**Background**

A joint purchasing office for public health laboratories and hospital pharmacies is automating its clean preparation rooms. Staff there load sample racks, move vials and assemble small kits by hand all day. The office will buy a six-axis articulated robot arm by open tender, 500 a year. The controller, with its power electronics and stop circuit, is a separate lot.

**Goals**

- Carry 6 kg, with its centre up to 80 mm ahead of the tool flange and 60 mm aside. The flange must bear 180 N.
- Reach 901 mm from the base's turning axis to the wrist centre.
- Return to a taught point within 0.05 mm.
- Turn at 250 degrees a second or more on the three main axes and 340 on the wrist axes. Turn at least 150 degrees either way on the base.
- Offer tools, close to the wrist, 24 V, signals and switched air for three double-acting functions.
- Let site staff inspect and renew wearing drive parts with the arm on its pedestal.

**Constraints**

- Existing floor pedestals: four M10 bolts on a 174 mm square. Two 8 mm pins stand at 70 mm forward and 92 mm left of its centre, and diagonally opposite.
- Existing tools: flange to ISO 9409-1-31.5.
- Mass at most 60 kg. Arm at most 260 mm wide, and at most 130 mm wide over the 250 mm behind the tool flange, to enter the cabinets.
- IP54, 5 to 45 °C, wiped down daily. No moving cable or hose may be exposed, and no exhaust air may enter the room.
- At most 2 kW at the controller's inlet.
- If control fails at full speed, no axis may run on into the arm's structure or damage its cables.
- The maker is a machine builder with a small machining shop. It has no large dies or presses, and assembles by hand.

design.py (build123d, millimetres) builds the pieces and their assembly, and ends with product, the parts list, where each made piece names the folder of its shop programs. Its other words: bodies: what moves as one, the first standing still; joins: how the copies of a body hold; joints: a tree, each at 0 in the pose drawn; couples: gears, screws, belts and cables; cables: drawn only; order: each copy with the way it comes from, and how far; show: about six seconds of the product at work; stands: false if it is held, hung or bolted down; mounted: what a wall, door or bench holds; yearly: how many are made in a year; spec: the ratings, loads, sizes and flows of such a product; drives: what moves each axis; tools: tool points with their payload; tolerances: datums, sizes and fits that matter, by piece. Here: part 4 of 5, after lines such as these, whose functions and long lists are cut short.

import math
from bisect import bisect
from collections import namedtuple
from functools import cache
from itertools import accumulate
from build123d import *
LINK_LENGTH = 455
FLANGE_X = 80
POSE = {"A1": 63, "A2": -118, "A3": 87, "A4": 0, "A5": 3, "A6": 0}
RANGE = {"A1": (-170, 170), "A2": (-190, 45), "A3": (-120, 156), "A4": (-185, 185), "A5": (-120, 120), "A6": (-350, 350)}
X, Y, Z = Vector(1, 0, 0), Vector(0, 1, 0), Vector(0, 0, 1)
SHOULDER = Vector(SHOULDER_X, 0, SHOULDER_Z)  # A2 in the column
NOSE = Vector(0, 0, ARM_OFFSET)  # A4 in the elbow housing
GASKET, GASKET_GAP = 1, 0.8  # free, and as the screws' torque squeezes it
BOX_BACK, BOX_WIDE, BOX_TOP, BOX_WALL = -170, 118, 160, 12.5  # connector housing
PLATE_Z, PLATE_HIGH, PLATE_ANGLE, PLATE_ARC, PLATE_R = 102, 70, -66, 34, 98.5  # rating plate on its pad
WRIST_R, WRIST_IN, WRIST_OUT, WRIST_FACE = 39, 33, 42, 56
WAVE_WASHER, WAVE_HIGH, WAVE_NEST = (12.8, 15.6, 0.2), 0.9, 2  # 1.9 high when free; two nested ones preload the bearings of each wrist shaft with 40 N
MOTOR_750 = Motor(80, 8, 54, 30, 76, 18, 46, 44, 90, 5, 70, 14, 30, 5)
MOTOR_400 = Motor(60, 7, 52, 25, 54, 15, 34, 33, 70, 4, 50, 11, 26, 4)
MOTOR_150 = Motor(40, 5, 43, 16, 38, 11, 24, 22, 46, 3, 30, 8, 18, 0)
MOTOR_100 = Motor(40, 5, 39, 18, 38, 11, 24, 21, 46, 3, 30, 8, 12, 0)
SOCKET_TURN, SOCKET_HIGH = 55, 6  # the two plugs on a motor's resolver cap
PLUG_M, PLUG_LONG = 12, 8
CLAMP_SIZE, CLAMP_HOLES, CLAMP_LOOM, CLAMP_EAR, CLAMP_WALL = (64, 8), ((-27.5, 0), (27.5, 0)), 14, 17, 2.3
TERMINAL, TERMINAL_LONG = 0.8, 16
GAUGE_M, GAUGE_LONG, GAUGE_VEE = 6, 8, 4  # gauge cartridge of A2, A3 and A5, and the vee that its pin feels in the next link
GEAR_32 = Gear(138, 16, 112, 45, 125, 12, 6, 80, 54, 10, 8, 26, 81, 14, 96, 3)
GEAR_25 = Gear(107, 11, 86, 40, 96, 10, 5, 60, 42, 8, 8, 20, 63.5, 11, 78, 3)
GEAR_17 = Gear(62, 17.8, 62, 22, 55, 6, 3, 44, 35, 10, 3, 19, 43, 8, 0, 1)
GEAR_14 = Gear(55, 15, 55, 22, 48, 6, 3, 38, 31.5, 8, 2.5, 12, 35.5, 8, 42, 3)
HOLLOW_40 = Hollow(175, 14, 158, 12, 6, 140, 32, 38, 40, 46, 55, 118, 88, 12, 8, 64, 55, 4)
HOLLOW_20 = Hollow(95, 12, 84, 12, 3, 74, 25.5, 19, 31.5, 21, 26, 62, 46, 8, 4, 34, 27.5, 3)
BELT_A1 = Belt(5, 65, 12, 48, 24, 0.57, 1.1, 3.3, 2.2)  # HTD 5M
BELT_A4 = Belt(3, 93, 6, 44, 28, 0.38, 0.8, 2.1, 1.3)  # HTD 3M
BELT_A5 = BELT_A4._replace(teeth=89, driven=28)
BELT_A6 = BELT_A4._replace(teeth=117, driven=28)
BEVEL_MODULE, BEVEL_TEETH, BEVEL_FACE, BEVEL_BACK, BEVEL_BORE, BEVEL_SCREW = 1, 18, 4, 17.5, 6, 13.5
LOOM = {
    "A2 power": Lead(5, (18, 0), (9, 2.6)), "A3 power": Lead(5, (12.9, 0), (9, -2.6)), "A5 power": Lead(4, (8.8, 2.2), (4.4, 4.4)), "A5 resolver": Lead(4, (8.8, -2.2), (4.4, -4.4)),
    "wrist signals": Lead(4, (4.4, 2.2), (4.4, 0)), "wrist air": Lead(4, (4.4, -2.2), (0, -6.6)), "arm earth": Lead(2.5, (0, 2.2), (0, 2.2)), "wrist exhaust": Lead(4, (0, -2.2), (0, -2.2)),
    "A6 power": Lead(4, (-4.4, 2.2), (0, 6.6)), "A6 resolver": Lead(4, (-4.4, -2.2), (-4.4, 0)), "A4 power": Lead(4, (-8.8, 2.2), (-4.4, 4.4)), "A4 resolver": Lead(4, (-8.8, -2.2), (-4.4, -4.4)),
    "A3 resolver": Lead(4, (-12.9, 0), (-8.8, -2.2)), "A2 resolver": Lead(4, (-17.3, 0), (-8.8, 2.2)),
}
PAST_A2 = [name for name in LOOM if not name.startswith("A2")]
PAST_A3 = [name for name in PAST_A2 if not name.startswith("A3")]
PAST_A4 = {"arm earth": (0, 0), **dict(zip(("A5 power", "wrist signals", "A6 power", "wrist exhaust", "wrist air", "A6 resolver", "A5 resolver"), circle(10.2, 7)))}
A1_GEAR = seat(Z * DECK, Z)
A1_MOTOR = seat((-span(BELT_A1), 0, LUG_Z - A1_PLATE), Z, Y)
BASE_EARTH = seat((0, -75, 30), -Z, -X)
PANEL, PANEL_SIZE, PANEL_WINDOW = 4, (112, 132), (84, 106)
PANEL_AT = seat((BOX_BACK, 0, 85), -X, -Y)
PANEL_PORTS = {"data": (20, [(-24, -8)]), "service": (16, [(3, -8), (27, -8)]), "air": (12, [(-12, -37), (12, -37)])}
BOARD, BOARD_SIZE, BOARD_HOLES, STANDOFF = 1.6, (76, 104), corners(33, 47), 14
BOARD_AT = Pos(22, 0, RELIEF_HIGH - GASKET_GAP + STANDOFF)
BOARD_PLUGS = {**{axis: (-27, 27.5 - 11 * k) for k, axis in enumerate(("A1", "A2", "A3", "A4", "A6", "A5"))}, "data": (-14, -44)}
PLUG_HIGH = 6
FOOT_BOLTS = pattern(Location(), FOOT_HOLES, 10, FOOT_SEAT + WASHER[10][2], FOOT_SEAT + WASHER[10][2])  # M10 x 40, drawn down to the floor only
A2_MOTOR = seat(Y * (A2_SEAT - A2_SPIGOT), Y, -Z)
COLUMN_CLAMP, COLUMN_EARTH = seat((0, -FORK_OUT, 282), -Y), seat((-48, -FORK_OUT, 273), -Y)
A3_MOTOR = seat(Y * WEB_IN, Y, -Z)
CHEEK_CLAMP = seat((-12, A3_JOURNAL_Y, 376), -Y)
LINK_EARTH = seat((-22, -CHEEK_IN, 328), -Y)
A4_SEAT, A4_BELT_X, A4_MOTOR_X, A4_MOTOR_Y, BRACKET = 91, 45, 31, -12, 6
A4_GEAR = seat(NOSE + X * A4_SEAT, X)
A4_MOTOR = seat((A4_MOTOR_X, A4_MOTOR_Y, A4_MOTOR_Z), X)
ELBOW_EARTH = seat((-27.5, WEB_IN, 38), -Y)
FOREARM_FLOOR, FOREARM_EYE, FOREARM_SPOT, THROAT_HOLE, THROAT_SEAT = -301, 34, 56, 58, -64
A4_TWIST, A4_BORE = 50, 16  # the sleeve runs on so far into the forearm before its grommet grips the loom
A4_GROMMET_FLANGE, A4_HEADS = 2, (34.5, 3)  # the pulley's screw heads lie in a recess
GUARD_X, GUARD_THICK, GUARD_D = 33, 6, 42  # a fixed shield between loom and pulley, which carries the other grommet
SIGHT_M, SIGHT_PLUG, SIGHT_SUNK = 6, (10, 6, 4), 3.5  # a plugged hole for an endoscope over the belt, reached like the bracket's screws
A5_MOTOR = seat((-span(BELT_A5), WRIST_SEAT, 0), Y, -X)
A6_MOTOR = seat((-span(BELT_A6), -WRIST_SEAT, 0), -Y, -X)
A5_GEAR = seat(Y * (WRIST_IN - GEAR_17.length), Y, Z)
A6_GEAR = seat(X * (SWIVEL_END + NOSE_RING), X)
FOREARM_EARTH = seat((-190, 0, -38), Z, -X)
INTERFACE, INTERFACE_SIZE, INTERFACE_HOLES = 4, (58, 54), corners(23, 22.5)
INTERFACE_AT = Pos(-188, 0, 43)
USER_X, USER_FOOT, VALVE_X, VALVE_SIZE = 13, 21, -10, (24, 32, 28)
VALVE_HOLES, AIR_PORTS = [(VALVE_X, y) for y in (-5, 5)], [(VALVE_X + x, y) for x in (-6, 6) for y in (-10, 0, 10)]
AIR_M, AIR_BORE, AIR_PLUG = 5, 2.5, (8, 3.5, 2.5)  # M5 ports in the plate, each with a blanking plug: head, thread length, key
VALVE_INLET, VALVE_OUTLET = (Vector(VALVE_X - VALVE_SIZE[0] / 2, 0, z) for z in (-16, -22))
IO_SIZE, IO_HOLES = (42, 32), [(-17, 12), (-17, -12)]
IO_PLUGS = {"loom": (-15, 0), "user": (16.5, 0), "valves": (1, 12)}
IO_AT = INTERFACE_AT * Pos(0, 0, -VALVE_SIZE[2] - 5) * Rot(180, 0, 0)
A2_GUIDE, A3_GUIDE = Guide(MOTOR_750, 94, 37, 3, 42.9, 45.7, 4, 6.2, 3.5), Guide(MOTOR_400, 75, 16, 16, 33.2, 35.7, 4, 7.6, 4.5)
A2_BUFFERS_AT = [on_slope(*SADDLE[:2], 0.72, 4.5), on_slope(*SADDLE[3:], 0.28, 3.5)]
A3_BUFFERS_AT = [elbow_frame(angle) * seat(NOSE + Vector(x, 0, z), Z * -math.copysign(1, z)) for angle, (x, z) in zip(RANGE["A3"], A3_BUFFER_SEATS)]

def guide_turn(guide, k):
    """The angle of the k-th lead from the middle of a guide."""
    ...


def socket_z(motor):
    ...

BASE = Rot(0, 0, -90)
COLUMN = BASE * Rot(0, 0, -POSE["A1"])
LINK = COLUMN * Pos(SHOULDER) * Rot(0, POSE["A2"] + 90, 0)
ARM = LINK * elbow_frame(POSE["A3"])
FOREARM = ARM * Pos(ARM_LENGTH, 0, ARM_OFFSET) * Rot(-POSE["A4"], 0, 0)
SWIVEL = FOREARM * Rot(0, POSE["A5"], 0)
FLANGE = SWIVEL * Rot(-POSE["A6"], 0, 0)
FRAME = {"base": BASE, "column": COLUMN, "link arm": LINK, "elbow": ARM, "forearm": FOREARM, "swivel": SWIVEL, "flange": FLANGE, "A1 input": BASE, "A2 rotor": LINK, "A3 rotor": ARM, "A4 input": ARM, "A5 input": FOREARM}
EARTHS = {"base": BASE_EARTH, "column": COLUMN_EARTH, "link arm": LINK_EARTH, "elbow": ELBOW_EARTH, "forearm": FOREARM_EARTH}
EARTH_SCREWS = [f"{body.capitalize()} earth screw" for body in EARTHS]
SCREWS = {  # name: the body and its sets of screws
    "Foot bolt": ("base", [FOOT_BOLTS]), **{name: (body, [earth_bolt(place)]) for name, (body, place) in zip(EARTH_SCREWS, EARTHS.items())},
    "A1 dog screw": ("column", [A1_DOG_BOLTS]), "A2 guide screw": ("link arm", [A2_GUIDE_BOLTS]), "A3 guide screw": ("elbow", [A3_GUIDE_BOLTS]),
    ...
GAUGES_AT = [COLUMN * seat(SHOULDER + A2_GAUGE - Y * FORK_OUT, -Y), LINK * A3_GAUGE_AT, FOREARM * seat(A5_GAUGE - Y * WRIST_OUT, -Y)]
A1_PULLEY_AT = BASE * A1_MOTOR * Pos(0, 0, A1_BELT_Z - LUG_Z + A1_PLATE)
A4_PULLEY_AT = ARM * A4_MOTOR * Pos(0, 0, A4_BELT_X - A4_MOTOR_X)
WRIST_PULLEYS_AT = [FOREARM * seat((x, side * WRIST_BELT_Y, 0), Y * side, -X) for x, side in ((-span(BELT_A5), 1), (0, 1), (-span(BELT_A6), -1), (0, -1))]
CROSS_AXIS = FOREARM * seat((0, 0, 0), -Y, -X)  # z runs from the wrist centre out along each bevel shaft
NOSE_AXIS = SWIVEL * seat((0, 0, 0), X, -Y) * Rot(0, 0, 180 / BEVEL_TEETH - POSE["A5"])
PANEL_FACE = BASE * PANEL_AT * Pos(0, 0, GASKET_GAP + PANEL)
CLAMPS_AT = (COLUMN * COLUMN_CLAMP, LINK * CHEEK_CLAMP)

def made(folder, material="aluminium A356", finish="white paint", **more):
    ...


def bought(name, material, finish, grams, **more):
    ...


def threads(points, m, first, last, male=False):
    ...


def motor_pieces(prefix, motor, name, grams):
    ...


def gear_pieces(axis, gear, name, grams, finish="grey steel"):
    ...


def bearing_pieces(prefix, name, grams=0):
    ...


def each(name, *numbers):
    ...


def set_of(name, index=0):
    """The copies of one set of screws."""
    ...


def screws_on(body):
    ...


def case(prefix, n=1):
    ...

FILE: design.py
def motor(prefix, n=1):
    return [*case(prefix, n), f"{prefix} motor rotor-{n}"]


def unit(axis):
    return [f"{axis} gear housing-1", f"{axis} gear output-1", f"{axis} wave generator-1"]


def rings(prefix, n=1):
    return [f"{prefix} bearing inner ring-{n}", f"{prefix} bearing outer ring-{n}"]


def at(place, point=(0, 0, 0)):
    return [round(v, 4) for v in (place * Pos(Vector(point))).position]


def along(place, way):
    return [round(v, 7) for v in (place * Pos(Vector(way))).position - place.position]


def put(copies, place=None, way=Z, travel=40):
    return {"put": [copies] if isinstance(copies, str) else copies, **({} if place is None else {"from": along(place, way), "travel": travel})}


def drive_in(name, index=0, travel=0):
    body, sets = SCREWS[name]
    return put(set_of(name, index), FRAME[body], sets[index].way, travel or sets[index].length + 25)


def hinge(name, on, moves, place, way=Z):
    limits = {"range": [end - POSE[name] for end in RANGE[name]]} if name in RANGE else {}
    return {"name": name, "type": "hinge", "on": on, "moves": moves, "at": at(place), "axis": along(place, way), **limits}


def reducer(axis, joint, ratio):
    return {"follows": joint, "drive": axis, "ratio": ratio, "between": [f"{axis} wave generator-1", f"{axis} gear {'output' if axis in ('A1', 'A4', 'A6') else 'housing'}-1"], "unit": True}


def cover_steps(index, side):
    way = Y * side
    return [put(f"Shoulder gasket-{index + 1}", COLUMN, way, 60), put(f"{'Left' if side > 0 else 'Right'} shoulder cover-1", COLUMN, way, 70), drive_in("Long shoulder cover screw", index), drive_in("Short shoulder cover screw", index),
            put(f"Elbow gasket-{index + 1}", LINK, way), put(f"Elbow cover-{index + 1}", LINK, way), drive_in("Elbow cover screw", index),
            put(f"Belt cover gasket-{index + 1}", FOREARM, way), put(f"Belt cover-{index + 1}", FOREARM, way), drive_in("Belt cover screw", index)]


def belt_on(axis):
    return {"put": [f"{axis} belt-1"], "in_place": "wound"}  # endless: hooked over the motor's pulley, slid onto the flangeless one, and tensioned by shifting the motor


def pulley_steps(pulley, n, place):
    return [put(pulley, place), put(f"Pulley set screw-{n}", place, X, 20)]


def wrist_drive_steps(index, axis, place):
    return [{"group": f"{axis} drive", "steps": [put(f"Wrist motor plate-{index + 1}"), put(motor("Wrist", index + 1), place, -Z), drive_in("Wrist motor screw", index, 80),
                                                 *pulley_steps(f"Wrist pulley-{index + 2}", 2 + 2 * index, place)]},
            *pulley_steps(f"Plain pulley-{index + 1}", 3 + 2 * index, WRIST_PULLEYS_AT[1 + 2 * index]), put(f"@{axis} drive", place, Z, 100), belt_on(axis), drive_in("Wrist plate screw", index)]


def cheek_steps(index, side):
    return [put(each("Cheek washer", *(2 * index + n for n in (1, 2, 5, 6))), LINK, Y * side), drive_in("Long cheek screw", index), drive_in("Short cheek screw", index)]


def buffer_steps(copies, frame, places):
    return [put(copy, frame * place) for copy, place in zip(copies, places)]


def clamp_steps(n, screw):
    return [*(put(f"{part}-{n}", CLAMPS_AT[n - 1]) for part in ("Cable clamp", "Clamp lining", "Clamp cap")), drive_in(screw)]


def earth_steps(body, travel=40):
    n = list(EARTHS).index(body)
    return [*(put(f"Earth {part}-{n + 1}", FRAME[body] * EARTHS[body], Z, travel) for part in ("terminal", "washer")), drive_in(EARTH_SCREWS[n], 0, travel + 10)]


def waves(index):
    return each("Wave washer", *range(index * WAVE_NEST + 1, (index + 1) * WAVE_NEST + 1))


def shaft_steps(shaft, spacer, housing, springs, first, second, place):
    """One bearing is pressed up to the collar; the shaft slides through its housing along the place's z, and the other is pressed up to the spacer, over the wave washers."""
    return [put(shaft), *(put(copies, place, Z, 50) for copies in (rings("Shaft", first), spacer, housing, *springs, rings("Shaft", second)))]


def mitre_steps(n, place):
    return [put(f"Mitre shim-{n}", place, -Z), put(f"Mitre gear-{n}", place, -Z), put(f"Mitre set screw-{n}", place, X)]


def toleranced(cuts, position=0.06, more=()):
    """Pilots and the caps' seats are H7 and bearing seats JS7 about their tight size; screw holes lie within 0.1."""
    features = [{"at": at(Pos(spot - cut.way)), "d": cut.d, **({"position": 0.1} if cut.kind in ("tap", "drill") else {"size": "JS7" if cut.d % 1 else "H7", "position": position})}
                for cut in cuts if cut.kind in ("fit", "ream", "seat", "tap", "drill") for spot in cut.spots]
    return {"general": "ISO 2768-mK", "features": [*features, *more]}


def fitted(shape, *pilots, cuts=()):
    """The pilot bores of a turned piece are H6; its spigots and bearing seats are held to IT6 about their sizes."""
    features = [{"at": [-d / 2, 0, (low + top) / 2], "size": "H6" if d in pilots else size}
                for steps, size in zip(shape, ("js6", "JS6")) for (_, low), (d, top) in zip(((0, 0), *steps), steps) if d in pilots or abs(d - round(d, 1)) > 1e-6]
    return {"general": "ISO 2768-fH", "features": features + toleranced(cuts, 0.03)["features"]}


def move(seconds, *angles):
    return {"move": {axis: angle - POSE[axis] for axis, angle in zip(POSE, angles)}, "seconds": seconds}


# ---- Cable set. Each lead is a loose braid of fine-stranded single ETFE cores (1.4 across at 0.75 mm2) or screened pairs, greased where it twists and dry where it is gripped; the hoses are PTFE.
# The loom twists as a round bundle on the A1 and A4 axes, and lies flat where it loops across A2 and A3 under the covers.
# The A2 motor's two leads coil round its resolver cap like clock springs, one each way; those of the A3 motor cross over its cap in two bows.
# Three grommets and two clamps grip each lead, and two guides turn with the loops; the flat loom's slack and the ties at the motors aren't drawn
JACKET = {"power": "orange rubber", "resolver": "green rubber", "signals": "grey rubber", "air": "blue plastic", "exhaust": "white plastic", "earth": "yellow rubber"}
POWER_PINS = {"A1": (-12, 105), "A2": (20, 110), "A3": (20, 115), "A4": (14, 105), "A5": (20, 105), "A6": (8, 105), "arm": (2, 105), "base": (-20, 105)}  # y and z
PAST_A1_MOTOR, LOOP_TURN, ELBOW_LOOM_Y = 45, 14, -94.5
COIL_START = 110  # degrees from the top
COILS = {"power": (((42, -80, 320), (0.8, 0, 1)), -88.5, (52, 51, 51, 47, 39, 32)),  # the A2 motor's leads: the belly below each coil, its y, and its radii at even steps
         "resolver": (((-40, -88, 336), Z), -93.2, (56, 53, 54, 53, 36, 31))}
BOW_R, BOW_TURN, BOWS = 22, 15, {"power": (35, 429), "resolver": (-36, 416)}  # the A3 motor's leads: radius and slant of the bend into the plug; x and z of each bow's belly


def lead(body, *stops, place=Location()):
    """A cable's way on a body: points, each with its direction."""
    return [[body, at(FRAME[body] * place, point), along(FRAME[body] * place, Vector(way).normalized())] for point, way in stops]


def in_loom(name, body, *stops, across=X, spread=0, spot=None):
    """The same for a cable at its place in the flat loom, or at a spot in a bundle."""
    places = [Plane(point, z_dir=way, x_dir=Vector(way).cross(across).cross(Vector(way))) for point, way in stops]
    u, v = spot or LOOM[name].flat
    return lead(body, *[(plane.from_local_coords((u + spread * (u + v), v)), plane.z_dir) for plane in places])


def in_clamp(name, body, place):
    return in_loom(name, body, *[((place * Pos(0, side * CLAMP_SIZE[1] / 2, CLAMP_LOOM)).position, Z) for side in (-1, 1)])


def in_guide(guide, k):
    """x and z of the k-th lead over a motor."""
    turn = math.radians(guide_turn(guide, k))
    return -guide.lead_r * math.sin(turn), guide.lead_r * math.cos(turn)


def motor_plug(place, motor, side, from_behind=False):
    place = place * Rot(0, 0, side * SOCKET_TURN) * Pos(motor.cap_d / 2, 0, socket_z(motor))
    return ((place * Pos(2.5, 0, 1.5 - motor.cap / 2)).position, place.z_axis.direction) if from_behind else ((place * Pos(SOCKET_HIGH, 0)).position, -place.x_axis.direction)


def a2_coil(kind, side):
    """Round the outside of the loom, once more inside it, and into the flank of the plug."""
    (belly, y, radii), plug, start = COILS[kind], -180 - POSE["A2"] - side * SOCKET_TURN, 90 - side * COIL_START
    flank = Vector(MOTOR_750.cap_d / 2 + SOCKET_HIGH / 2, 0, -side * (MOTOR_750.cap - 3) / 2)
    step = (360 + side * (plug + math.degrees(math.atan2(flank.Z, flank.X)) - start) % 360) / len(radii)
    around = lambda body, turn, *stop: lead(body, stop, place=FRAME[body].inverse() * COLUMN * Pos(SHOULDER + Y * y) * Rot(0, -turn, 0))
    way = lead("column", belly)
    for k, (before, r, after) in enumerate(zip((radii[0], *radii), radii, (*radii[1:], flank.length))):
        way += around("column" if 2 * k < len(radii) else "link arm", start + side * k * step, X * r, ((after - before) / math.radians(2 * step), 0, side * r))
    return way + around("link arm", plug, flank, Z * side)


def a3_bow(kind, side):
    """Out to one side, across the motor's cap, and down into the far plug."""
    plug, inward = motor_plug(LINK.inverse() * ARM * A3_MOTOR, MOTOR_400, side, True)
    across = X.rotate(Axis.Y, -BOW_TURN) * -side
    crown, (x, z) = plug - (inward + across) * BOW_R, BOWS[kind]
    return lead("link arm", ((x, crown.Y, z), Z), (crown, across)) + lead("elbow", motor_plug(A3_MOTOR, MOTOR_400, side, True))


def board_plug(place, point, way=1):
    return (place * Pos(*point, BOARD + PLUG_HIGH)).position, place.z_axis.direction * way


def panel_plug(port, index):
    return (PANEL_AT * Pos(*PANEL_PORTS[port][1][index], PANEL + GASKET_GAP - 9)).position, X


def power_plug(axis):
    return (BOX_BACK - PANEL - GASKET_GAP + 14, *POWER_PINS[axis]), X


def earth_end(place, way=-1):
    return (place * Pos(TERMINAL_LONG, 0, 2.2)).position, place.x_axis.direction * way


def through_base(name):
    (axis, kind), (u, v) = name.split(), LOOM[name].round
    if kind == "resolver":
        return lead("base", board_plug(BOARD_AT, BOARD_PLUGS[axis]), ((u, v, 80), Z))
    start, side = (panel_plug("air", kind == "air"), -1) if kind in ("air", "exhaust") else (power_plug(axis) if axis in POWER_PINS else panel_plug("service", 0), 1)
    z = {"A2": 91, "A3": 97, "A4": 80, "A5": 85, "A6": 75, "arm": 70}.get(axis, 58 if kind == "exhaust" else 65.5)
    return lead("base", start, ((-105, side * PAST_A1_MOTOR, z), X), ((u - 22, side * PAST_A1_MOTOR, z), X), ((u, v + side * 20, z), -Y * side), ((u, v, z + 19), Z))


def to_shoulder(name):
    spot = LOOM[name].round
    return (in_loom(name, "base", (Z * 126, Z), spot=spot) + in_loom(name, "column", (Z * 184, Z), across=X.rotate(Axis.Z, POSE["A1"] / 2), spot=spot)
            + in_loom(name, "column", (Z * 238, Z), ((0, -24, 262), -Y), spot=spot) + in_loom(name, "column", ((0, -70, 261), -Y)) + in_clamp(name, "column", COLUMN_CLAMP))


def up_the_link(name):
    x, z = in_guide(A2_GUIDE, PAST_A2.index(name))
    return (in_loom(name, "column", ((19, -95, 328), (0.5, -0.22, 1)), spread=0.7) + lead("column", ((x, -102, -25), Z), place=COLUMN.inverse() * LINK * Rot(0, LOOP_TURN, 0))
            + lead("link arm", ((x, -102, z - 18), Z), ((x, -84, z), Y), ((x, -42, z), Y), ((x, -25, z + 18), Z))
            + in_loom(name, "link arm", ((-4, -24, 130), (-0.1, 0, 1)), spread=0.8) + in_loom(name, "link arm", ((-12, -22, 252), Z), ((-12, -44, 286), (0, -1, 0.6))))


def to_elbow(name):
    return up_the_link(name) + in_loom(name, "link arm", ((-12, -67, 318), (0, -0.3, 1)), ((-12, -71.2, 348), Z)) + in_clamp(name, "link arm", CHEEK_CLAMP)


def into_elbow(name):
    x, z = in_guide(A3_GUIDE, PAST_A3.index(name) + 2)
    return in_loom(name, "link arm", ((-2, ELBOW_LOOM_Y, 425), Z), spread=0.6) + lead("link arm", ((x, ELBOW_LOOM_Y, LINK_LENGTH + z - 21), Z)) + lead("elbow", ((x, -70, z), Y), ((x, -36, z), Y))


def into_forearm(name):
    stops = (("elbow", NOSE + X * (GUARD_X - A4_GROMMET_FLANGE)), ("elbow", NOSE + X * (GUARD_X + GUARD_THICK)), ("forearm", X * (FOREARM_FLOOR + A4_TWIST + 3)))
    return [stop for body, point in stops for stop in in_loom(name, body, (point, X), across=-Y, spot=PAST_A4[name])]


def earth_wires(name="arm earth"):
    """From the power socket to the column, and on from casting to casting; two wires share each terminal."""
    ways = [through_base(name) + to_shoulder(name)[:-2] + lead("column", ((-13, -80, 268), (-1, 0, 0.3)), earth_end(COLUMN_EARTH)),
            lead("column", earth_end(COLUMN_EARTH, 1), ((-10, -83, 269), (1, -0.4, 0))) + to_shoulder(name)[-2:] + up_the_link(name) + lead("link arm", ((3, -56, 317), Z), earth_end(LINK_EARTH)),
            lead("link arm", earth_end(LINK_EARTH, 1), ((2, -62, 338), (-0.2, -0.6, 1))) + in_clamp(name, "link arm", CHEEK_CLAMP) + into_elbow(name)
            + lead("elbow", ((2, 8, 39), Y), earth_end(ELBOW_EARTH)),
            lead("elbow", earth_end(ELBOW_EARTH, 1)) + into_forearm(name) + lead("forearm", earth_end(FOREARM_EARTH))]
    return [{"d": LOOM[name].d, "finish": JACKET["earth"], "through": way} for way in ways]


def cable(name):
    axis, kind = name.split()
    side, way = 1 if kind == "power" else -1, through_base(name) + to_shoulder(name)
    if axis == "A2":
        way += a2_coil(kind, side)
    elif axis == "A3":
        way += to_elbow(name) + a3_bow(kind, side)
    elif axis == "A4":
        y = A4_MOTOR_Y - side * 21
        way += to_elbow(name) + into_elbow(name) + lead("elbow", ((-34, -19 if side > 0 else -14, 14), (-0.6, 0 if side > 0 else 0.7, -1)), ((-39, y / 2 - 8 * side - 2, -6), (0, -0.4 * side, -1)), ((-34, y, -27), -Z), motor_plug(A4_MOTOR, MOTOR_150, side))
    else:
        place, y, turn = (A5_MOTOR, -23.5, -side) if axis == "A5" else (A6_MOTOR, 23.5, side)
        ends = {"signals": (((-218, 0, -13), X), board_plug(IO_AT, IO_PLUGS["loom"], -1)), "air": (((INTERFACE_AT * Pos(VALVE_INLET)).position, X),), "exhaust": (((INTERFACE_AT * Pos(VALVE_OUTLET)).position, X),)}
        way += to_elbow(name) + into_elbow(name) + into_forearm(name)
        way += lead("forearm", *ends.get(kind, (((-205, y, -side * 25), X), ((place.position.X - 31, y, -side * 25), X), motor_plug(place, MOTOR_100, turn))))
    return {"d": LOOM[name].d, "finish": JACKET[kind], "through": way}


CABLES = [
    *(cable(name) for name in LOOM if name != "arm earth"), *earth_wires(),
    {"d": 2.5, "finish": JACKET["earth"], "through": lead("base", power_plug("base"), ((-105, -PAST_A1_MOTOR, 88), X), ((-60, -55, 58), (0.6, -0.4, -1)), earth_end(BASE_EARTH))},
    {"d": 3, "finish": JACKET["signals"], "through": lead("base", panel_plug("service", 1), ((-152, -13, 74), Y), ((-152, 10, 72), Y), (panel_plug("data", 0)[0] - Z * 5, -X))},  # zeroing probe
    {"d": 5, "finish": JACKET["power"], "through": lead("base", power_plug("A1"), ((-138, -6, 80), (0, 0.4, -1)), ((-128, 26, 44), (0.4, 0.5, -1)), motor_plug(A1_MOTOR, MOTOR_750, 1))},  # A1 power
    {"d": 4, "finish": JACKET["resolver"], "through": lead("base", board_plug(BOARD_AT, BOARD_PLUGS["A1"]), ((-13, 36, 45), (-1, 0.8, 0)), ((-32, 36, 31), (-0.6, -0.8, -0.7)), motor_plug(A1_MOTOR, MOTOR_750, -1))},  # A1 resolver
    {"d": 5, "finish": JACKET["signals"], "through": lead("base", panel_plug("data", 0), ((-115, PAST_A1_MOTOR, 60), X), ((0, PAST_A1_MOTOR, 58), X), ((34, 5, 52), -Y), ((18, -27, 48), (-0.5, -1, 0)), board_plug(BOARD_AT, BOARD_PLUGS["data"], -1))},
    {"d": 2.5, "finish": JACKET["signals"], "through": lead("forearm", board_plug(IO_AT, IO_PLUGS["user"]), ((-171.5, 9.5, -8), Y), ((-171.5, 19, 2), Z), ((-172, 19, 8), Z), ((-173.5, 10, 22), (0, -1, 0.8)), ((INTERFACE_AT * Pos(USER_X, 0, GASKET_GAP + INTERFACE - 9)).position, Z))},
    *({"d": 2, "finish": finish, "through": lead("forearm", board_plug(IO_AT, IO_PLUGS["valves"]), ((-188, -22, -8), -Y), ((-190, -33, 6), Z), ((INTERFACE_AT * Pos(VALVE_X + 5, -VALVE_SIZE[1] / 2, -24)).position, Y), place=Pos(X * x))}
      for finish, x in (("red rubber", 1.3), ("black rubber", -0.8))),  # 24 V, and the three switched cores
]

CHEEK_PINS = each("Cheek dowel", 1, 2) + ["Cheek diamond pin-1"]
A3_BUFFERS, AIR_PLUGS = ["A3 stop buffer-1", "A3 front buffer-1"], each("Air plug", *range(1, len(AIR_PORTS) + 1))
STEEL, LIGHT, SHEET, RUBBER = ("steel C45", "blackened steel"), ("aluminium 6061-T6", "aluminium"), ("mild steel S235", "zinc steel"), ("rubber NBR", "black rubber")
product = {
    "name": "Six-axis industrial robot arm, 6 kg, 901 mm reach, cleanroom version",
    "yearly": 500,
    "pieces": {
        # The castings come from the foundry heat-treated to T6
        "Base": made("base"), "Column": made("column"), "Left shoulder cover": made("left_shoulder_cover"), "Right shoulder cover": made("right_shoulder_cover"),
        "Link arm": made("link_arm"), "Drive cheek": made("drive_cheek"), "Cable cheek": made("cable_cheek"), "Elbow cover": made("elbow_cover"),
        "Elbow housing": made("elbow_housing"), "Forearm": made("forearm"), "Belt cover": made("belt_cover"), "Swivel housing": made("swivel_housing"),
        "Wrist nose": made("wrist_nose", "stainless steel 303", "stainless steel"), "Tool flange": made("tool_flange", "stainless steel 303", "stainless steel"),
        "A1 gear pulley": made("a1_pulley", *LIGHT), "A4 gear pulley": made("a4_pulley", *LIGHT), "A2 motor plate": made("a2_motor_plate", *LIGHT),
        "A1 cable sleeve": made("a1_cable_sleeve", "acetal (POM)", "white plastic"), "A4 cable sleeve": made("a4_cable_sleeve", "acetal (POM)", "white plastic"),
        "A1 stop": made("a1_stop", "alloy steel 42CrMo4", "blackened steel"), "A1 stop dog": made("a1_stop_dog", "alloy steel 42CrMo4", "blackened steel"),
        "A1 seal ring": made("a1_seal_ring", "stainless steel 420", "stainless steel"), "A5 spacer": made("a5_spacer", *STEEL), "Bevel spacer": made("bevel_spacer", *STEEL),
        "A2 cable guide": made("a2_cable_guide", "PA12", "white plastic"), "A3 cable guide": made("a3_cable_guide", "PA12", "white plastic"),
        "A4 pulley guard": made("a4_pulley_guard", "PA12", "white plastic"), "A1 crush tube": made("a1_crush_tube", *SHEET), "Throat cap": made("throat_cap", *LIGHT),
        "A1 grommet": made("a1_grommet", *RUBBER), "A4 grommet": made("a4_grommet", *RUBBER), "Clamp lining": made("clamp_lining", *RUBBER),
        "A2 centring disc": made("a2_centring_disc", *STEEL), "A2 journal": made("a2_journal", *STEEL), "A3 journal": made("a3_journal", *STEEL),
        "A5 journal": made("a5_journal", *STEEL), "A5 centring bush": made("a5_centring_bush", *STEEL), "A5 input shaft": made("a5_input_shaft", *STEEL), "Bevel shaft": made("bevel_shaft", *STEEL),
        "Bottom plate": made("bottom_plate", *SHEET), "A1 motor plate": made("a1_motor_plate", *SHEET), "A4 motor bracket": made("a4_motor_bracket", *LIGHT), "Wrist motor plate": made("wrist_motor_plate", *SHEET),
        "Connector panel": made("connector_panel", "aluminium 5052-H32"), "Interface plate": made("interface_plate", "aluminium 5052-H32"),
        "Rating plate": made("rating_plate", "aluminium 5052-H32", "#1c2630 paint"),
        "Panel gasket": made("panel_gasket", *RUBBER), "Shoulder gasket": made("shoulder_gasket", *RUBBER), "Elbow gasket": made("elbow_gasket", *RUBBER), "Belt cover gasket": made("belt_cover_gasket", *RUBBER),
        "Bottom gasket": made("bottom_gasket", *RUBBER), "Interface gasket": made("interface_gasket", *RUBBER),
        "Resolver board": made("resolver_board", "FR4", "green plastic"), "Valve board": made("valve_board", "FR4", "green plastic"),
        # Each gear has a lip seal of its own at its output bearing.
        **motor_pieces("Main", MOTOR_750, "AC servomotor 750 W, 2.4 N m, 6000 rpm, frame 80, with resolver and 24 V brake 3.2 N m", (1300, 620, 750, 130)),
        **motor_pieces("A3", MOTOR_400, "AC servomotor 400 W, 1.27 N m, 6000 rpm, frame 60, with shaft seal, resolver and 24 V brake 1.5 N m", (700, 330, 340, 70)),
        **motor_pieces("A4", MOTOR_150, "AC servomotor 150 W, 0.48 N m, 6000 rpm, frame 40, with resolver and 24 V brake 0.48 N m", (270, 130, 110, 30)),
        **motor_pieces("Wrist", MOTOR_100, "AC servomotor 100 W, 0.32 N m, 6000 rpm, frame 40, with resolver and 24 V brake 0.35 N m", (240, 110, 120, 30)),
        **gear_pieces("A1", HOLLOW_40, "strain wave reducer size 40 with hollow shaft 46 and raised output pilot, 50 to 1, 137 N m", (5236, 1540, 660)),
        **gear_pieces("A2", GEAR_32, "strain wave reducer, cup unit 32 with crossed roller bearing, 100 to 1, 178 N m", (2050, 800, 350)),
        **gear_pieces("A3", GEAR_25, "strain wave reducer, cup unit 25 with crossed roller bearing, 100 to 1, 87 N m", (950, 380, 170)),
        **gear_pieces("A4", HOLLOW_20, "strain wave reducer size 20 with hollow shaft 21 and raised output pilot, 50 to 1, 25 N m", (938, 276, 120)),
        **gear_pieces("A5", GEAR_17, "strain wave reducer, flat unit 17 with crossed roller bearing, 80 to 1, 15 N m", (240, 90, 50)),
        **gear_pieces("A6", GEAR_14, "strain wave reducer, flat unit 14 with crossed roller bearing, 50 to 1, 5.4 N m", (200, 70, 40), "blackened steel"),
        **bearing_pieces("A2", "thin section bearing 100 x 125 x 13, radial, 18.3 kN, sealed", 310), **bearing_pieces("A3", "thin section bearing 85 x 110 x 13, radial, 18 kN, sealed", 270),
        **bearing_pieces("A5", "BEARING 6805"), **bearing_pieces("Shaft", "BEARING 688"),  # both sealed, 2RS, with C3 clearance
        **{f"{axis} belt": bought(f"timing belt HTD {belt.pitch}M, {belt.pitch} mm pitch, {belt.wide} wide, endless, {belt.teeth * belt.pitch} long", "rubber", "black rubber", belt.wide, flexible=True)
           for axis, belt in (("A1", BELT_A1), ("A4", BELT_A4), ("A5", BELT_A5), ("A6", BELT_A6))},
        "A1 motor pulley": bought("timing pulley HTD 5M, 24 teeth, 12 mm belt, D bore 14", "aluminium 6061", "aluminium", 35, threads=[{"male": False, "d": 3, "pitch": 0.5, "from": [6.3, 0, 0], "to": [16, 0, 0]}]),
        **{name: bought(f"timing pulley HTD 3M, 28 teeth, 6 mm belt, D bore 8, {rim}", "aluminium 6061", "aluminium", grams, threads=[{"male": False, "d": 3, "pitch": 0.5, "from": [3.3, 0, 0], "to": [11.5, 0, 0]}])
           for name, rim, grams in (("Wrist pulley", "two flanges", 11), ("Plain pulley", "no flanges", 10))},
        "Pulley set screw": {"bought": "ISO4026 M3x6"}, "Mitre set screw": {"bought": "ISO4026 M3x3"},
        "Mitre gear": bought("mitre bevel gear, module 1, 18 teeth, case-hardened, D bore 6", "case-hardening steel 16MnCr5", "blackened steel", 9,
                             threads=[{"male": False, "d": 3, "pitch": 0.5, "from": [2.3, 0, BEVEL_SCREW], "to": [6, 0, BEVEL_SCREW]}]),
        "A1 lip seal": bought("shaft seal 180 x 195 x 8", "rubber FKM", "black rubber", 60), "A2 lip seal": bought("shaft seal 112 x 145 x 14", "rubber FKM", "black rubber", 110),
        "A2 input seal": bought("shaft seal 14 x 24 x 5", "rubber FKM", "black rubber", 3),
        "A2 O ring": {"bought": "ORING 97x1.5"}, "A3 O ring": {"bought": "ORING 79x1.5"}, "Flange O ring": {"bought": "ORING 14x1.5"},
        "Saddle cap": bought("end cap seal 106 x 6", "rubber NBR", "light grey rubber", 50),
        "Belt sight plug": bought("screw plug M6 with captive seal", "steel", "zinc steel", 2.6, threads=threads([(0, 0)], SIGHT_M, 0, -SIGHT_PLUG[1], True)),
        "A1 stop dowel": bought("hardened dowel pin 8 m6 x 40, steel, ISO 8734", "hardened steel, 60 HRC", "ground steel", 15.8),
        "Wave washer": bought("wave spring washer for bearing 625, 15.6 x 12.8 x 0.2, 20 N", "spring steel", "bright steel", 0.1, flexible=True),
        "Air plug": bought("blanking plug M5 with captive seal, 10 bar", "brass", "nickel", 1.6, threads=threads([(0, 0)], AIR_M, 0, -AIR_PLUG[1], True)),
        "Flange dowel": {"bought": "ISO2338 5x6"}, "Mitre shim": bought("shim ring 6 x 12 x 0.5, steel, DIN 988", "steel", "bright steel", 0.3),
        "Gauge cartridge": bought("gauge cartridge M6 with sprung pin, 10 mm stroke, and sealing cap", "stainless steel 303", "stainless steel", 3, threads=threads([(0, 0)], GAUGE_M, 0, -GAUGE_LONG, True)),
        "Nose screw": {"bought": "ISO7380 M6x8", "finish": "zinc steel"}, "Bracket washer": {"bought": "ISO7089 M5"}, "Earth washer": bought("toothed lock washer M4, DIN 6798 A", "spring steel", "zinc steel", 0.1),
        "Cheek dowel": {"bought": "ISO2338 6x16"}, "Cheek diamond pin": bought("diamond locating pin 6 x 16, hardened", "steel", "bright steel", 3),
        "Screw plug": bought("screw plug M12 x 1 with captive seal", "steel", "zinc steel", 11, threads=threads([(0, 0)], PLUG_M, 0, -PLUG_LONG, True)),
        "Earth terminal": bought("ring terminal M4, for two wires of 1.5 mm2, for protective earth", "copper", "nickel", 1),
        "Cable clamp": bought("saddle of a flat cable clamp, 43 x 11", "aluminium", "aluminium", 13), "Clamp cap": bought("cap of a flat cable clamp, 43 x 11", "aluminium", "aluminium", 4),
        **{f"{axis} stop buffer": made(f"{axis.lower()}_stop_buffer", "rubber NBR", "light grey rubber" if axis in ("A2", "A3") else "black rubber") for axis in ("A1", "A2", "A3", "A5")},
        "A3 front buffer": made("a3_front_buffer", "rubber NBR", "light grey rubber"),
        "Standoff": bought(f"hexagon standoff M3 x {STANDOFF}, female", "brass", "brass", 2.3, threads=threads([(0, 0)], 3, 0, STANDOFF)), "Board spacer": bought("spacer sleeve 3.2 x 6 x 5", "aluminium", "aluminium", 0.3),
        "Power socket": bought("rectangular motor connector, 32 poles and earth, 500 V 16 A, bulkhead housing", "zinc", "dark grey paint", 140),
        "Data socket": bought("circular data connector, 12 poles, M20 x 1 panel thread", "brass", "nickel", 35, threads=threads([(0, 0)], 20, 0, -9, True)),
        "Service socket": bought("circular connector M12, 12 poles, M16 x 1 panel thread", "brass", "nickel", 18, threads=threads([(0, 0)], 16, 0, -9, True)),
        "Air fitting": bought("push-in bulkhead fitting for 4 mm hose, M12 x 1", "brass", "nickel", 12, threads=threads([(0, 0)], 12, 0, -9, True)),
        "User socket": bought("circular user connector, 8 poles, M16 x 1 panel thread", "brass", "black paint", 30, threads=threads([(0, 0)], 16, 0, -9, True)),
        "Coding ring": bought("coding ring for a circular connector, 14 x 19 x 10", "PA6", "#f06a14 plastic", 1.5), "Socket cap": bought("protective cap for a circular connector, 14 mm", "rubber NBR", "black rubber", 3),
        "Valve block": bought("valve block, three 5/2 solenoid valves, 24 V 0.6 W, 7 bar", "aluminium", "aluminium", 70,
                              threads=threads(VALVE_HOLES, 3, 0, -7) + threads(IO_HOLES, 3, -VALVE_SIZE[2], 7 - VALVE_SIZE[2])),
        "Cheek washer": {"bought": "ISO7089 M8", "finish": "blackened steel"}, "Foot washer": {"bought": "ISO7089 M10", "finish": "blackened steel"},
        **{name: {"bought": f"ISO4762 M{sets[0].m}x{sets[0].length}", "finish": "zinc steel"} for name, (body, sets) in SCREWS.items() if name != "Foot bolt"},
        "Foot bolt": bought("foundation bolt with socket head, M10, grade 8.8", "steel", "zinc steel", 36, threads=threads([(0, 0)], 10, -8, -FOOT_BOLTS.length, True)),
    },
    "bodies": {
        "base": ["Base-1"],
        "column": ["Column-1", "A1 gear output-1", "A1 stop dog-1", *each("A1 crush tube", 1, 2), "A1 seal ring-1", "Gauge cartridge-1", "A1 cable sleeve-1", "Saddle cap-1", *each("A2 stop buffer", 1, 2), "A2 centring disc-1", "A2 journal-1", "A2 gear output-1",
                   "A2 bearing inner ring-1", "Left shoulder cover-1", "Right shoulder cover-1", *each("Shoulder gasket", 1, 2), "Screw plug-1", "Cable clamp-1", "Clamp lining-1", "Clamp cap-1",
                   "Earth terminal-2", "Earth washer-2", *screws_on("column")],
        "link arm": ["Link arm-1", "A2 gear housing-1", "A2 motor plate-1", "A2 input seal-1", "A2 O ring-1", "A2 bearing outer ring-1", *case("Main", 2), "Drive cheek-1", "Cable cheek-1", *CHEEK_PINS, *each("Screw plug", 2, 3),
                     "Cable clamp-2", "Clamp lining-2", "Clamp cap-2", "A2 lip seal-1", "A2 cable guide-1", "Gauge cartridge-2", "Earth terminal-3", "Earth washer-3",
                     *each("Cheek washer", *range(1, 9)), *A3_BUFFERS, "A3 journal-1", "A3 gear output-1", "A3 bearing inner ring-1", *each("Elbow cover", 1, 2), *each("Elbow gasket", 1, 2), *screws_on("link arm")],
        "elbow": ["Elbow housing-1", "A3 gear housing-1", "A3 O ring-1", *case("A3"), "A3 bearing outer ring-1", "A4 gear housing-1", "A4 belt-1", "A4 motor bracket-1", *case("A4"),
                  *each("Bracket washer", 1, 2), "A3 cable guide-1", "A4 pulley guard-1", "A4 grommet-2", "Belt sight plug-1", "Nose screw-1", "Earth terminal-4", "Earth washer-4", *screws_on("elbow")],
        "forearm": ["Forearm-1", "A4 gear output-1", "A4 cable sleeve-1", "A4 grommet-1", "Throat cap-1", "A5 stop buffer-1", *each("Belt cover", 1, 2), *each("Belt cover gasket", 1, 2), "Interface plate-1", "Interface gasket-1", "Valve block-1",
                    "Valve board-1", *each("Board spacer", 1, 2), "User socket-1", "Coding ring-1", "Socket cap-1", *each("Wrist motor plate", 1, 2), *case("Wrist", 1), *case("Wrist", 2), "A5 belt-1", "A6 belt-1",
                    *AIR_PLUGS, *waves(0), *waves(1),
                    "A5 centring bush-1", "A5 journal-1", "A5 gear output-1", "A5 bearing inner ring-1", *each("Shaft bearing outer ring", 1, 2, 3, 6), "Gauge cartridge-3", "Earth terminal-5", "Earth washer-5", *screws_on("forearm")],

        "swivel": ["Swivel housing-1", "A5 bearing outer ring-1", "A5 gear housing-1", "Wrist nose-1", "A6 gear housing-1", *each("Shaft bearing outer ring", 4, 5), *waves(2), *screws_on("swivel")],
        "flange": ["Tool flange-1", "A6 gear output-1", "Flange O ring-1", "Flange dowel-1", *screws_on("flange")],
        "A1 input": ["A1 wave generator-1", "A1 gear pulley-1", *screws_on("A1 input")],
        "A1 rotor": ["Main motor rotor-1", "A1 motor pulley-1", "Pulley set screw-6"],
        "A2 rotor": ["Main motor rotor-2", "A2 wave generator-1", *screws_on("A2 rotor")],
        "A3 rotor": ["A3 motor rotor-1", "A3 wave generator-1", *screws_on("A3 rotor")],
        "A4 input": ["A4 wave generator-1", "A4 gear pulley-1", *screws_on("A4 input")],
        "A4 rotor": ["A4 motor rotor-1", "Wrist pulley-1", "Pulley set screw-1"],
        "A5 input": ["A5 input shaft-1", "A5 wave generator-1", "Plain pulley-1", "Pulley set screw-3", *each("Shaft bearing inner ring", 1, 6), "A5 spacer-1", *screws_on("A5 input")],
        "A5 rotor": ["Wrist motor rotor-1", "Wrist pulley-2", "Pulley set screw-2"],
        "A6 input": ["Bevel shaft-2", "Bevel spacer-2", "Mitre shim-2", "Mitre gear-2", "Mitre set screw-2", "A6 wave generator-1", *each("Shaft bearing inner ring", 4, 5)],
        "A6 cross shaft": ["Bevel shaft-1", "Bevel spacer-1", "Mitre shim-1", "Mitre gear-1", "Mitre set screw-1", "Plain pulley-2", "Pulley set screw-5", *each("Shaft bearing inner ring", 2, 3)],
        "A6 rotor": ["Wrist motor rotor-2", "Wrist pulley-3", "Pulley set screw-4"],
    },
    "joins": [
        ["Rating plate-1", "Base-1", "glue"], ["A1 lip seal-1", "Base-1", "press"],
        ["A1 cable sleeve-1", "Column-1", "press"], ["Saddle cap-1", "Column-1", "press"], ["A2 input seal-1", "A2 motor plate-1", "press"],
        ["A4 cable sleeve-1", "Forearm-1", "press"], ["Throat cap-1", "Forearm-1", "press"],
        ["Coding ring-1", "User socket-1", "press"], ["Socket cap-1", "User socket-1", "press"], ["A1 grommet-1", "A1 motor plate-1", "press"], ["A4 grommet-1", "A4 cable sleeve-1", "press"],
        ["A4 grommet-2", "A4 pulley guard-1", "press"], ["A2 lip seal-1", "Link arm-1", "press"], *[[dowel, bed, "press"] for dowel in each("A1 stop dowel", 1, 2) for bed in ("A1 stop-1", "Base-1")],
        *[[f"{name}-{n}", bed, "glue"] for name, bed in (("A1 stop buffer", "A1 stop-1"), ("A1 crush tube", "Column-1"), ("A2 stop buffer", "Column-1")) for n in (1, 2)],
        *[[pad, "Link arm-1", "glue"] for pad in A3_BUFFERS], ["A5 stop buffer-1", "Throat cap-1", "glue"],
        # Each bearing is tight on one ring and slides on the other. The pins, rings, bush and hubs below also take a retaining compound
        ["A1 seal ring-1", "Column-1", "press"], ["A5 centring bush-1", "Forearm-1", "press"], ["Flange dowel-1", "Tool flange-1", "press"], ["A6 wave generator-1", "Bevel shaft-2", "press"],
        *[[f"{axis} bearing outer ring-1", casting, "press"] for axis, casting in (("A2", "Link arm-1"), ("A3", "Elbow housing-1"), ("A5", "Swivel housing-1"))],
        *[[dowel, "Link arm-1", "press"] for dowel in CHEEK_PINS],
        *[[f"Shaft bearing inner ring-{n}", shaft, "press"] for n, shaft in enumerate(("A5 input shaft-1", *each("Bevel shaft", 1, 1, 2, 2), "A5 input shaft-1"), 1)],
    ],
    "joints": [
        hinge("A1", "base", "column", BASE * A1_GEAR, -Z), hinge("A2", "column", "link arm", LINK, Y), hinge("A3", "link arm", "elbow", ARM, Y),
        hinge("A4", "elbow", "forearm", ARM * A4_GEAR, -Z), hinge("A5", "forearm", "swivel", FOREARM, Y), hinge("A6", "swivel", "flange", SWIVEL * A6_GEAR, -Z),
        hinge("A1 input", "base", "A1 input", BASE * A1_GEAR, -Z), hinge("A1 rotor", "base", "A1 rotor", BASE * A1_MOTOR, -Z),
        hinge("A2 rotor", "link arm", "A2 rotor", LINK * A2_MOTOR), hinge("A3 rotor", "elbow", "A3 rotor", ARM * A3_MOTOR),
        hinge("A4 input", "elbow", "A4 input", ARM * A4_GEAR, -Z), hinge("A4 rotor", "elbow", "A4 rotor", ARM * A4_MOTOR, -Z),
        hinge("A5 input", "forearm", "A5 input", FOREARM * A5_GEAR), hinge("A5 rotor", "forearm", "A5 rotor", FOREARM * A5_MOTOR),
        hinge("A6 input", "swivel", "A6 input", SWIVEL * A6_GEAR, -Z), hinge("A6 rotor", "forearm", "A6 rotor", FOREARM * A6_MOTOR),
        hinge("A6 cross shaft", "swivel", "A6 cross shaft", CROSS_AXIS * Pos(0, 0, WRIST_IN)),  # it runs in the forearm's journal; its angle is counted from the swivel
    ],
    "couples": [
        reducer("A1", "A1 input", -50), reducer("A2", "A2 rotor", 100), reducer("A3", "A3 rotor", 100), reducer("A4", "A4 input", -50), reducer("A5", "A5 input", 81), reducer("A6", "A6 input", -50),
        {"follows": "A1 rotor", "drive": "A1 input", "between": ["A1 motor pulley-1", "A1 gear pulley-1"], "belt": "A1 belt-1"},
        {"follows": "A4 rotor", "drive": "A4 input", "between": ["Wrist pulley-1", "A4 gear pulley-1"], "belt": "A4 belt-1"},
        {"follows": "A5 rotor", "drive": "A5 input", "between": ["Wrist pulley-2", "Plain pulley-1"], "belt": "A5 belt-1"},
        {"follows": "A6 cross shaft", "drive": "A6 input", "ratio": 1, "between": ["Mitre gear-1", "Mitre gear-2"]},
        {"follows": "A6 rotor", "drive": "A6 cross shaft", "between": ["Wrist pulley-3", "Plain pulley-2"], "belt": "A6 belt-1"},
    ],
    "drives": [{"joint": axis, "by": [f"{prefix} motor stator-{n}", f"{prefix} motor rotor-{n}"], "rated": rated, "peak": peak, "speed": speed, "brake": True, **({"with": "A5"} if axis == "A6" else {})}
               for axis, prefix, n, rated, peak, speed in (("A1", "Main", 1, 137, 300, 360), ("A2", "Main", 2, 178, 400, 300), ("A3", "A3", 1, 87, 160, 360),
                                                           ("A4", "A4", 1, 25, 45, 381), ("A5", "Wrist", 1, 15, 35, 388), ("A6", "Wrist", 2, 5.4, 18, 615))],
    "tools": [{"on": "Tool flange-1", "at": at(FLANGE, X * FLANGE_X), "payload_kg": 6}],  # the load's centre may lie 80 ahead of this point and 60 aside
    # Supply. Amplifiers, brake outputs and the dual-channel stop circuit, which takes the torque off all drives, are in the controller.
    #   Motor rails: six amplifiers on a 325 V link, through the power socket (16 A a pole).
    #     A1, A2: 4.5 A, 13 A peak, 0.75 mm2. A3: 2.8 A, 8 A peak, 0.5 mm2. A4: 1.4 A, 4 A peak; A5, A6: 1 A, 3 A peak, 0.25 mm2.
    #   Brakes: 24 V, 2.3 A in all, two cores in each motor's power cable.
    #   Logic: 24 V, 0.3 A, through the data socket to the resolver board, which excites and reads the six resolvers and winding sensors.
    #   Wrist I/O: 24 V, 0.5 A and three valve lines, from the first service socket to the valve board, the valves and the user socket.
    #   Each board has its own fuse. The second service socket takes the zeroing probe, on spare poles of the data socket.
    #   Earth: 1.5 mm2 from the power socket to a screw in the base, and to screws in column, link arm, elbow housing and forearm in turn; a core in each power lead to its motor's frame.
    #   Air: 7 bar from one fitting of the panel to the valves and their six ports; their exhaust returns in a hose of its own to the other, and is piped out of the room.
    "cables": CABLES,
    "order": [  # the cables are drawn in before their grommets, clamps and the covers are closed
        put("Base-1"), put(each("Foot washer", 1, 2, 3, 4), BASE, Z, 230), drive_in("Foot bolt", 0, 230),  # on a stand that is open below
        {"group": "A1 gear", "steps": [put(unit("A1")), put("A1 gear pulley-1", BASE, -Z), drive_in("A1 pulley screw")]},
        put("@A1 gear", BASE, Z, 110), put("A1 stop-1", BASE), put(each("A1 stop dowel", 1, 2), BASE, Z, 60), drive_in("A1 gear screw"), drive_in("A1 stop screw"),
        put(each("A1 stop buffer", 1, 2), BASE), put("A1 lip seal-1", BASE),
        {"group": "A1 drive", "steps": [put("A1 motor plate-1"), put("A1 grommet-1", BASE, -Z), put(motor("Main"), BASE, -Z), drive_in("A1 motor screw", 0, 120), put("A1 motor pulley-1", BASE), put("Pulley set screw-6", A1_PULLEY_AT, X, 20)]},
        put("@A1 drive", BASE, -Z, 160), belt_on("A1"), drive_in("A1 plate screw", 0, 140),
        {"group": "column", "steps": [put("Column-1"), put("A1 seal ring-1", COLUMN, -Z), put(each("A1 crush tube", 1, 2), COLUMN, -Z), put("A1 stop dog-1", COLUMN, -Z), drive_in("A1 dog screw"),
                                      put("A1 cable sleeve-1", COLUMN, -Z), *buffer_steps(each("A2 stop buffer", 1, 2), COLUMN, A2_BUFFERS_AT)]},
        put("@column", COLUMN, Z, 120), drive_in("A1 output screw", 0, 280), put("Saddle cap-1", COLUMN, Z, 220),
        {"group": "A2 gear", "steps": [put("A2 motor plate-1"), put("A2 input seal-1", LINK, Y), put("A2 O ring-1", LINK, Y), put(unit("A2"), LINK, Y)]},
        {"group": "link arm", "steps": [put("Link arm-1"), put(rings("A2"), LINK, -Y), put("@A2 gear", LINK, Y, 80), drive_in("A2 gear screw", 0, 80), put(CHEEK_PINS[::2], LINK, Y), put(CHEEK_PINS[1::2], LINK, -Y),
                                        put("A2 lip seal-1", LINK, Y), *buffer_steps(A3_BUFFERS, LINK, A3_BUFFERS_AT), *earth_steps("link arm")]},
        put("@link arm", COLUMN, Z, 200), put("A2 centring disc-1", COLUMN, Y), drive_in("A2 output screw"),
        put(motor("Main", 2), LINK, -Y, 130), drive_in("A2 motor screw", 0, 130), drive_in("A2 hub screw", 0, 70), put("Screw plug-1", COLUMN, Y), put("A2 journal-1", COLUMN, -Y, 70), drive_in("A2 journal screw"),
        put("A2 cable guide-1", LINK, -Y, 70), drive_in("A2 guide screw"),
        {"group": "A4 drive", "steps": [put("A4 motor bracket-1"), put(motor("A4"), ARM, -X), drive_in("A4 motor screw", 0, 80), *pulley_steps("Wrist pulley-1", 1, A4_PULLEY_AT)]},
        {"group": "A4 gear", "steps": [put(unit("A4")), put("A4 gear pulley-1", ARM, -X), drive_in("A4 pulley screw")]},
        {"group": "elbow", "steps": [put("Elbow housing-1"), {"put": ["@A4 drive"], "path": [along(ARM, step) for step in ((0, -3, 0), (-5, 0, 48), (0, -100, 0))]}, drive_in("A4 tension screw"),
                                     put("@A4 gear", ARM, X, 90), drive_in("A4 gear screw"), belt_on("A4"), put(each("Bracket washer", 1, 2), ARM, Y), drive_in("Bracket screw"), put("Nose screw-1", ARM),
                                     {"put": ["A4 pulley guard-1"], "path": [along(ARM, step) for step in ((0, -3, 0), (-17, 0, -25), (0, -100, 0))]}, drive_in("A4 guard screw", 0, 100),
                                     put("A4 grommet-2", ARM, -X, 15), put("Belt sight plug-1", ARM, Y), *earth_steps("elbow", 100),
                                     put("A3 O ring-1", ARM, Y), put(unit("A3"), ARM, Y), drive_in("A3 gear screw"), put(motor("A3"), ARM, -Y, 120), drive_in("A3 motor screw", 0, 120), drive_in("A3 hub screw", 0, 50), put(rings("A3"), ARM, -Y)]},
        put("Drive cheek-1", LINK, Y), *cheek_steps(0, 1), put("@elbow", LINK, -Y, 140), drive_in("A3 output screw"), put("Screw plug-2", LINK, Y),
        put("Cable cheek-1", LINK, -Y), put("A3 journal-1", LINK, -Y, 60), drive_in("A3 journal screw"), *cheek_steps(1, -1), put("A3 cable guide-1", ARM, -Y, 60), drive_in("A3 guide screw", 0, 50),
        {"group": "forearm", "steps": [put("Forearm-1"), put("A4 cable sleeve-1", FOREARM, -X, 80), *earth_steps("forearm", 100)]},
        put("@forearm", FOREARM, X, 90), drive_in("A4 output screw", 0, 370), put("A4 grommet-1", FOREARM, X, 370), put("Throat cap-1", FOREARM, X, 110), put("A5 stop buffer-1", FOREARM, X, 110),
        {"group": "nose", "steps": [*shaft_steps("Bevel shaft-2", "Bevel spacer-2", "Wrist nose-1", waves(2), 4, 5, NOSE_AXIS), put(unit("A6"), SWIVEL, X), *mitre_steps(2, NOSE_AXIS)]},
        {"group": "flange", "steps": [put("Tool flange-1"), put(["Flange dowel-1", "Flange O ring-1"], SWIVEL, -X)]},
        {"group": "swivel", "steps": [put("Swivel housing-1"), put(rings("A5"), SWIVEL, -Y), put("@nose", SWIVEL, X), drive_in("A6 gear screw"), put("@flange", SWIVEL, X), drive_in("Flange screw"),
                                      put(unit("A5"), SWIVEL, Y), drive_in("A5 gear screw")]},
        put("@swivel", FOREARM, X, 90),
        {"group": "A5 input", "steps": shaft_steps("A5 input shaft-1", "A5 spacer-1", "A5 centring bush-1", waves(0), 6, 1, FOREARM * A5_GEAR)},
        put("@A5 input", FOREARM, Y), drive_in("A5 output screw"), drive_in("A5 hub screw", 0, 70),  # the bush centres the gear before its screws go in
        {"group": "cross shaft", "steps": [*shaft_steps("Bevel shaft-1", "Bevel spacer-1", "A5 journal-1", waves(1), 2, 3, CROSS_AXIS), *mitre_steps(1, CROSS_AXIS)]},
        put("@cross shaft", FOREARM, -Y, 50), drive_in("A5 journal screw"),
        *wrist_drive_steps(0, "A5", FOREARM * A5_MOTOR), *wrist_drive_steps(1, "A6", FOREARM * A6_MOTOR),
        {"group": "interface", "steps": [put("Interface plate-1"), put("Interface gasket-1", FOREARM, -Z), put("Valve block-1", FOREARM, -Z), drive_in("Valve screw"), put("User socket-1", FOREARM), put("Coding ring-1", FOREARM), put("Socket cap-1", FOREARM),
                                         put(each("Board spacer", 1, 2), FOREARM, -Z), put("Valve board-1", FOREARM, -Z), drive_in("Valve board screw"), put(AIR_PLUGS, FOREARM)]},
        put("@interface", FOREARM, Z, 70), drive_in("Interface screw"),
        {"group": "panel", "steps": [put("Connector panel-1"), put(["Power socket-1", "Data socket-1", *each("Service socket", 1, 2), *each("Air fitting", 1, 2)], PANEL_FACE), drive_in("Power socket screw")]},
        put("Panel gasket-1", PANEL_FACE), put("@panel", PANEL_FACE), drive_in("Panel screw"),
        *earth_steps("base"), *earth_steps("column"), *[put(f"Gauge cartridge-{n}", place) for n, place in enumerate(GAUGES_AT, 1)], put("Screw plug-3", LINK, Y),
        *clamp_steps(1, "Column clamp screw"), *clamp_steps(2, "Cheek clamp screw"),
        {"group": "bottom", "steps": [put("Bottom plate-1"), put(each("Standoff", 1, 2, 3, 4), BASE), drive_in("Standoff screw"), put("Resolver board-1", BASE), drive_in("Board screw")]},
        put("Bottom gasket-1", BASE, -Z), put("@bottom", BASE, -Z), drive_in("Bottom screw"),
        *cover_steps(0, 1), *cover_steps(1, -1), put("Rating plate-1", BASE * Rot(0, 0, PLATE_ANGLE), X),
    ],
    "show": [move(1.2, 70, -55, 85, 0, 60, 0), move(0.5, 70, -40, 88, 0, 42, 0), move(0.5, 70, -65, 85, 0, 70, 0), move(1.4, -60, -55, 85, 0, 60, 180), move(0.5, -60, -40, 88, 0, 42, 180),
             move(1.2, -20, -95, 70, 120, -70, -180), move(1.2, *POSE.values())],
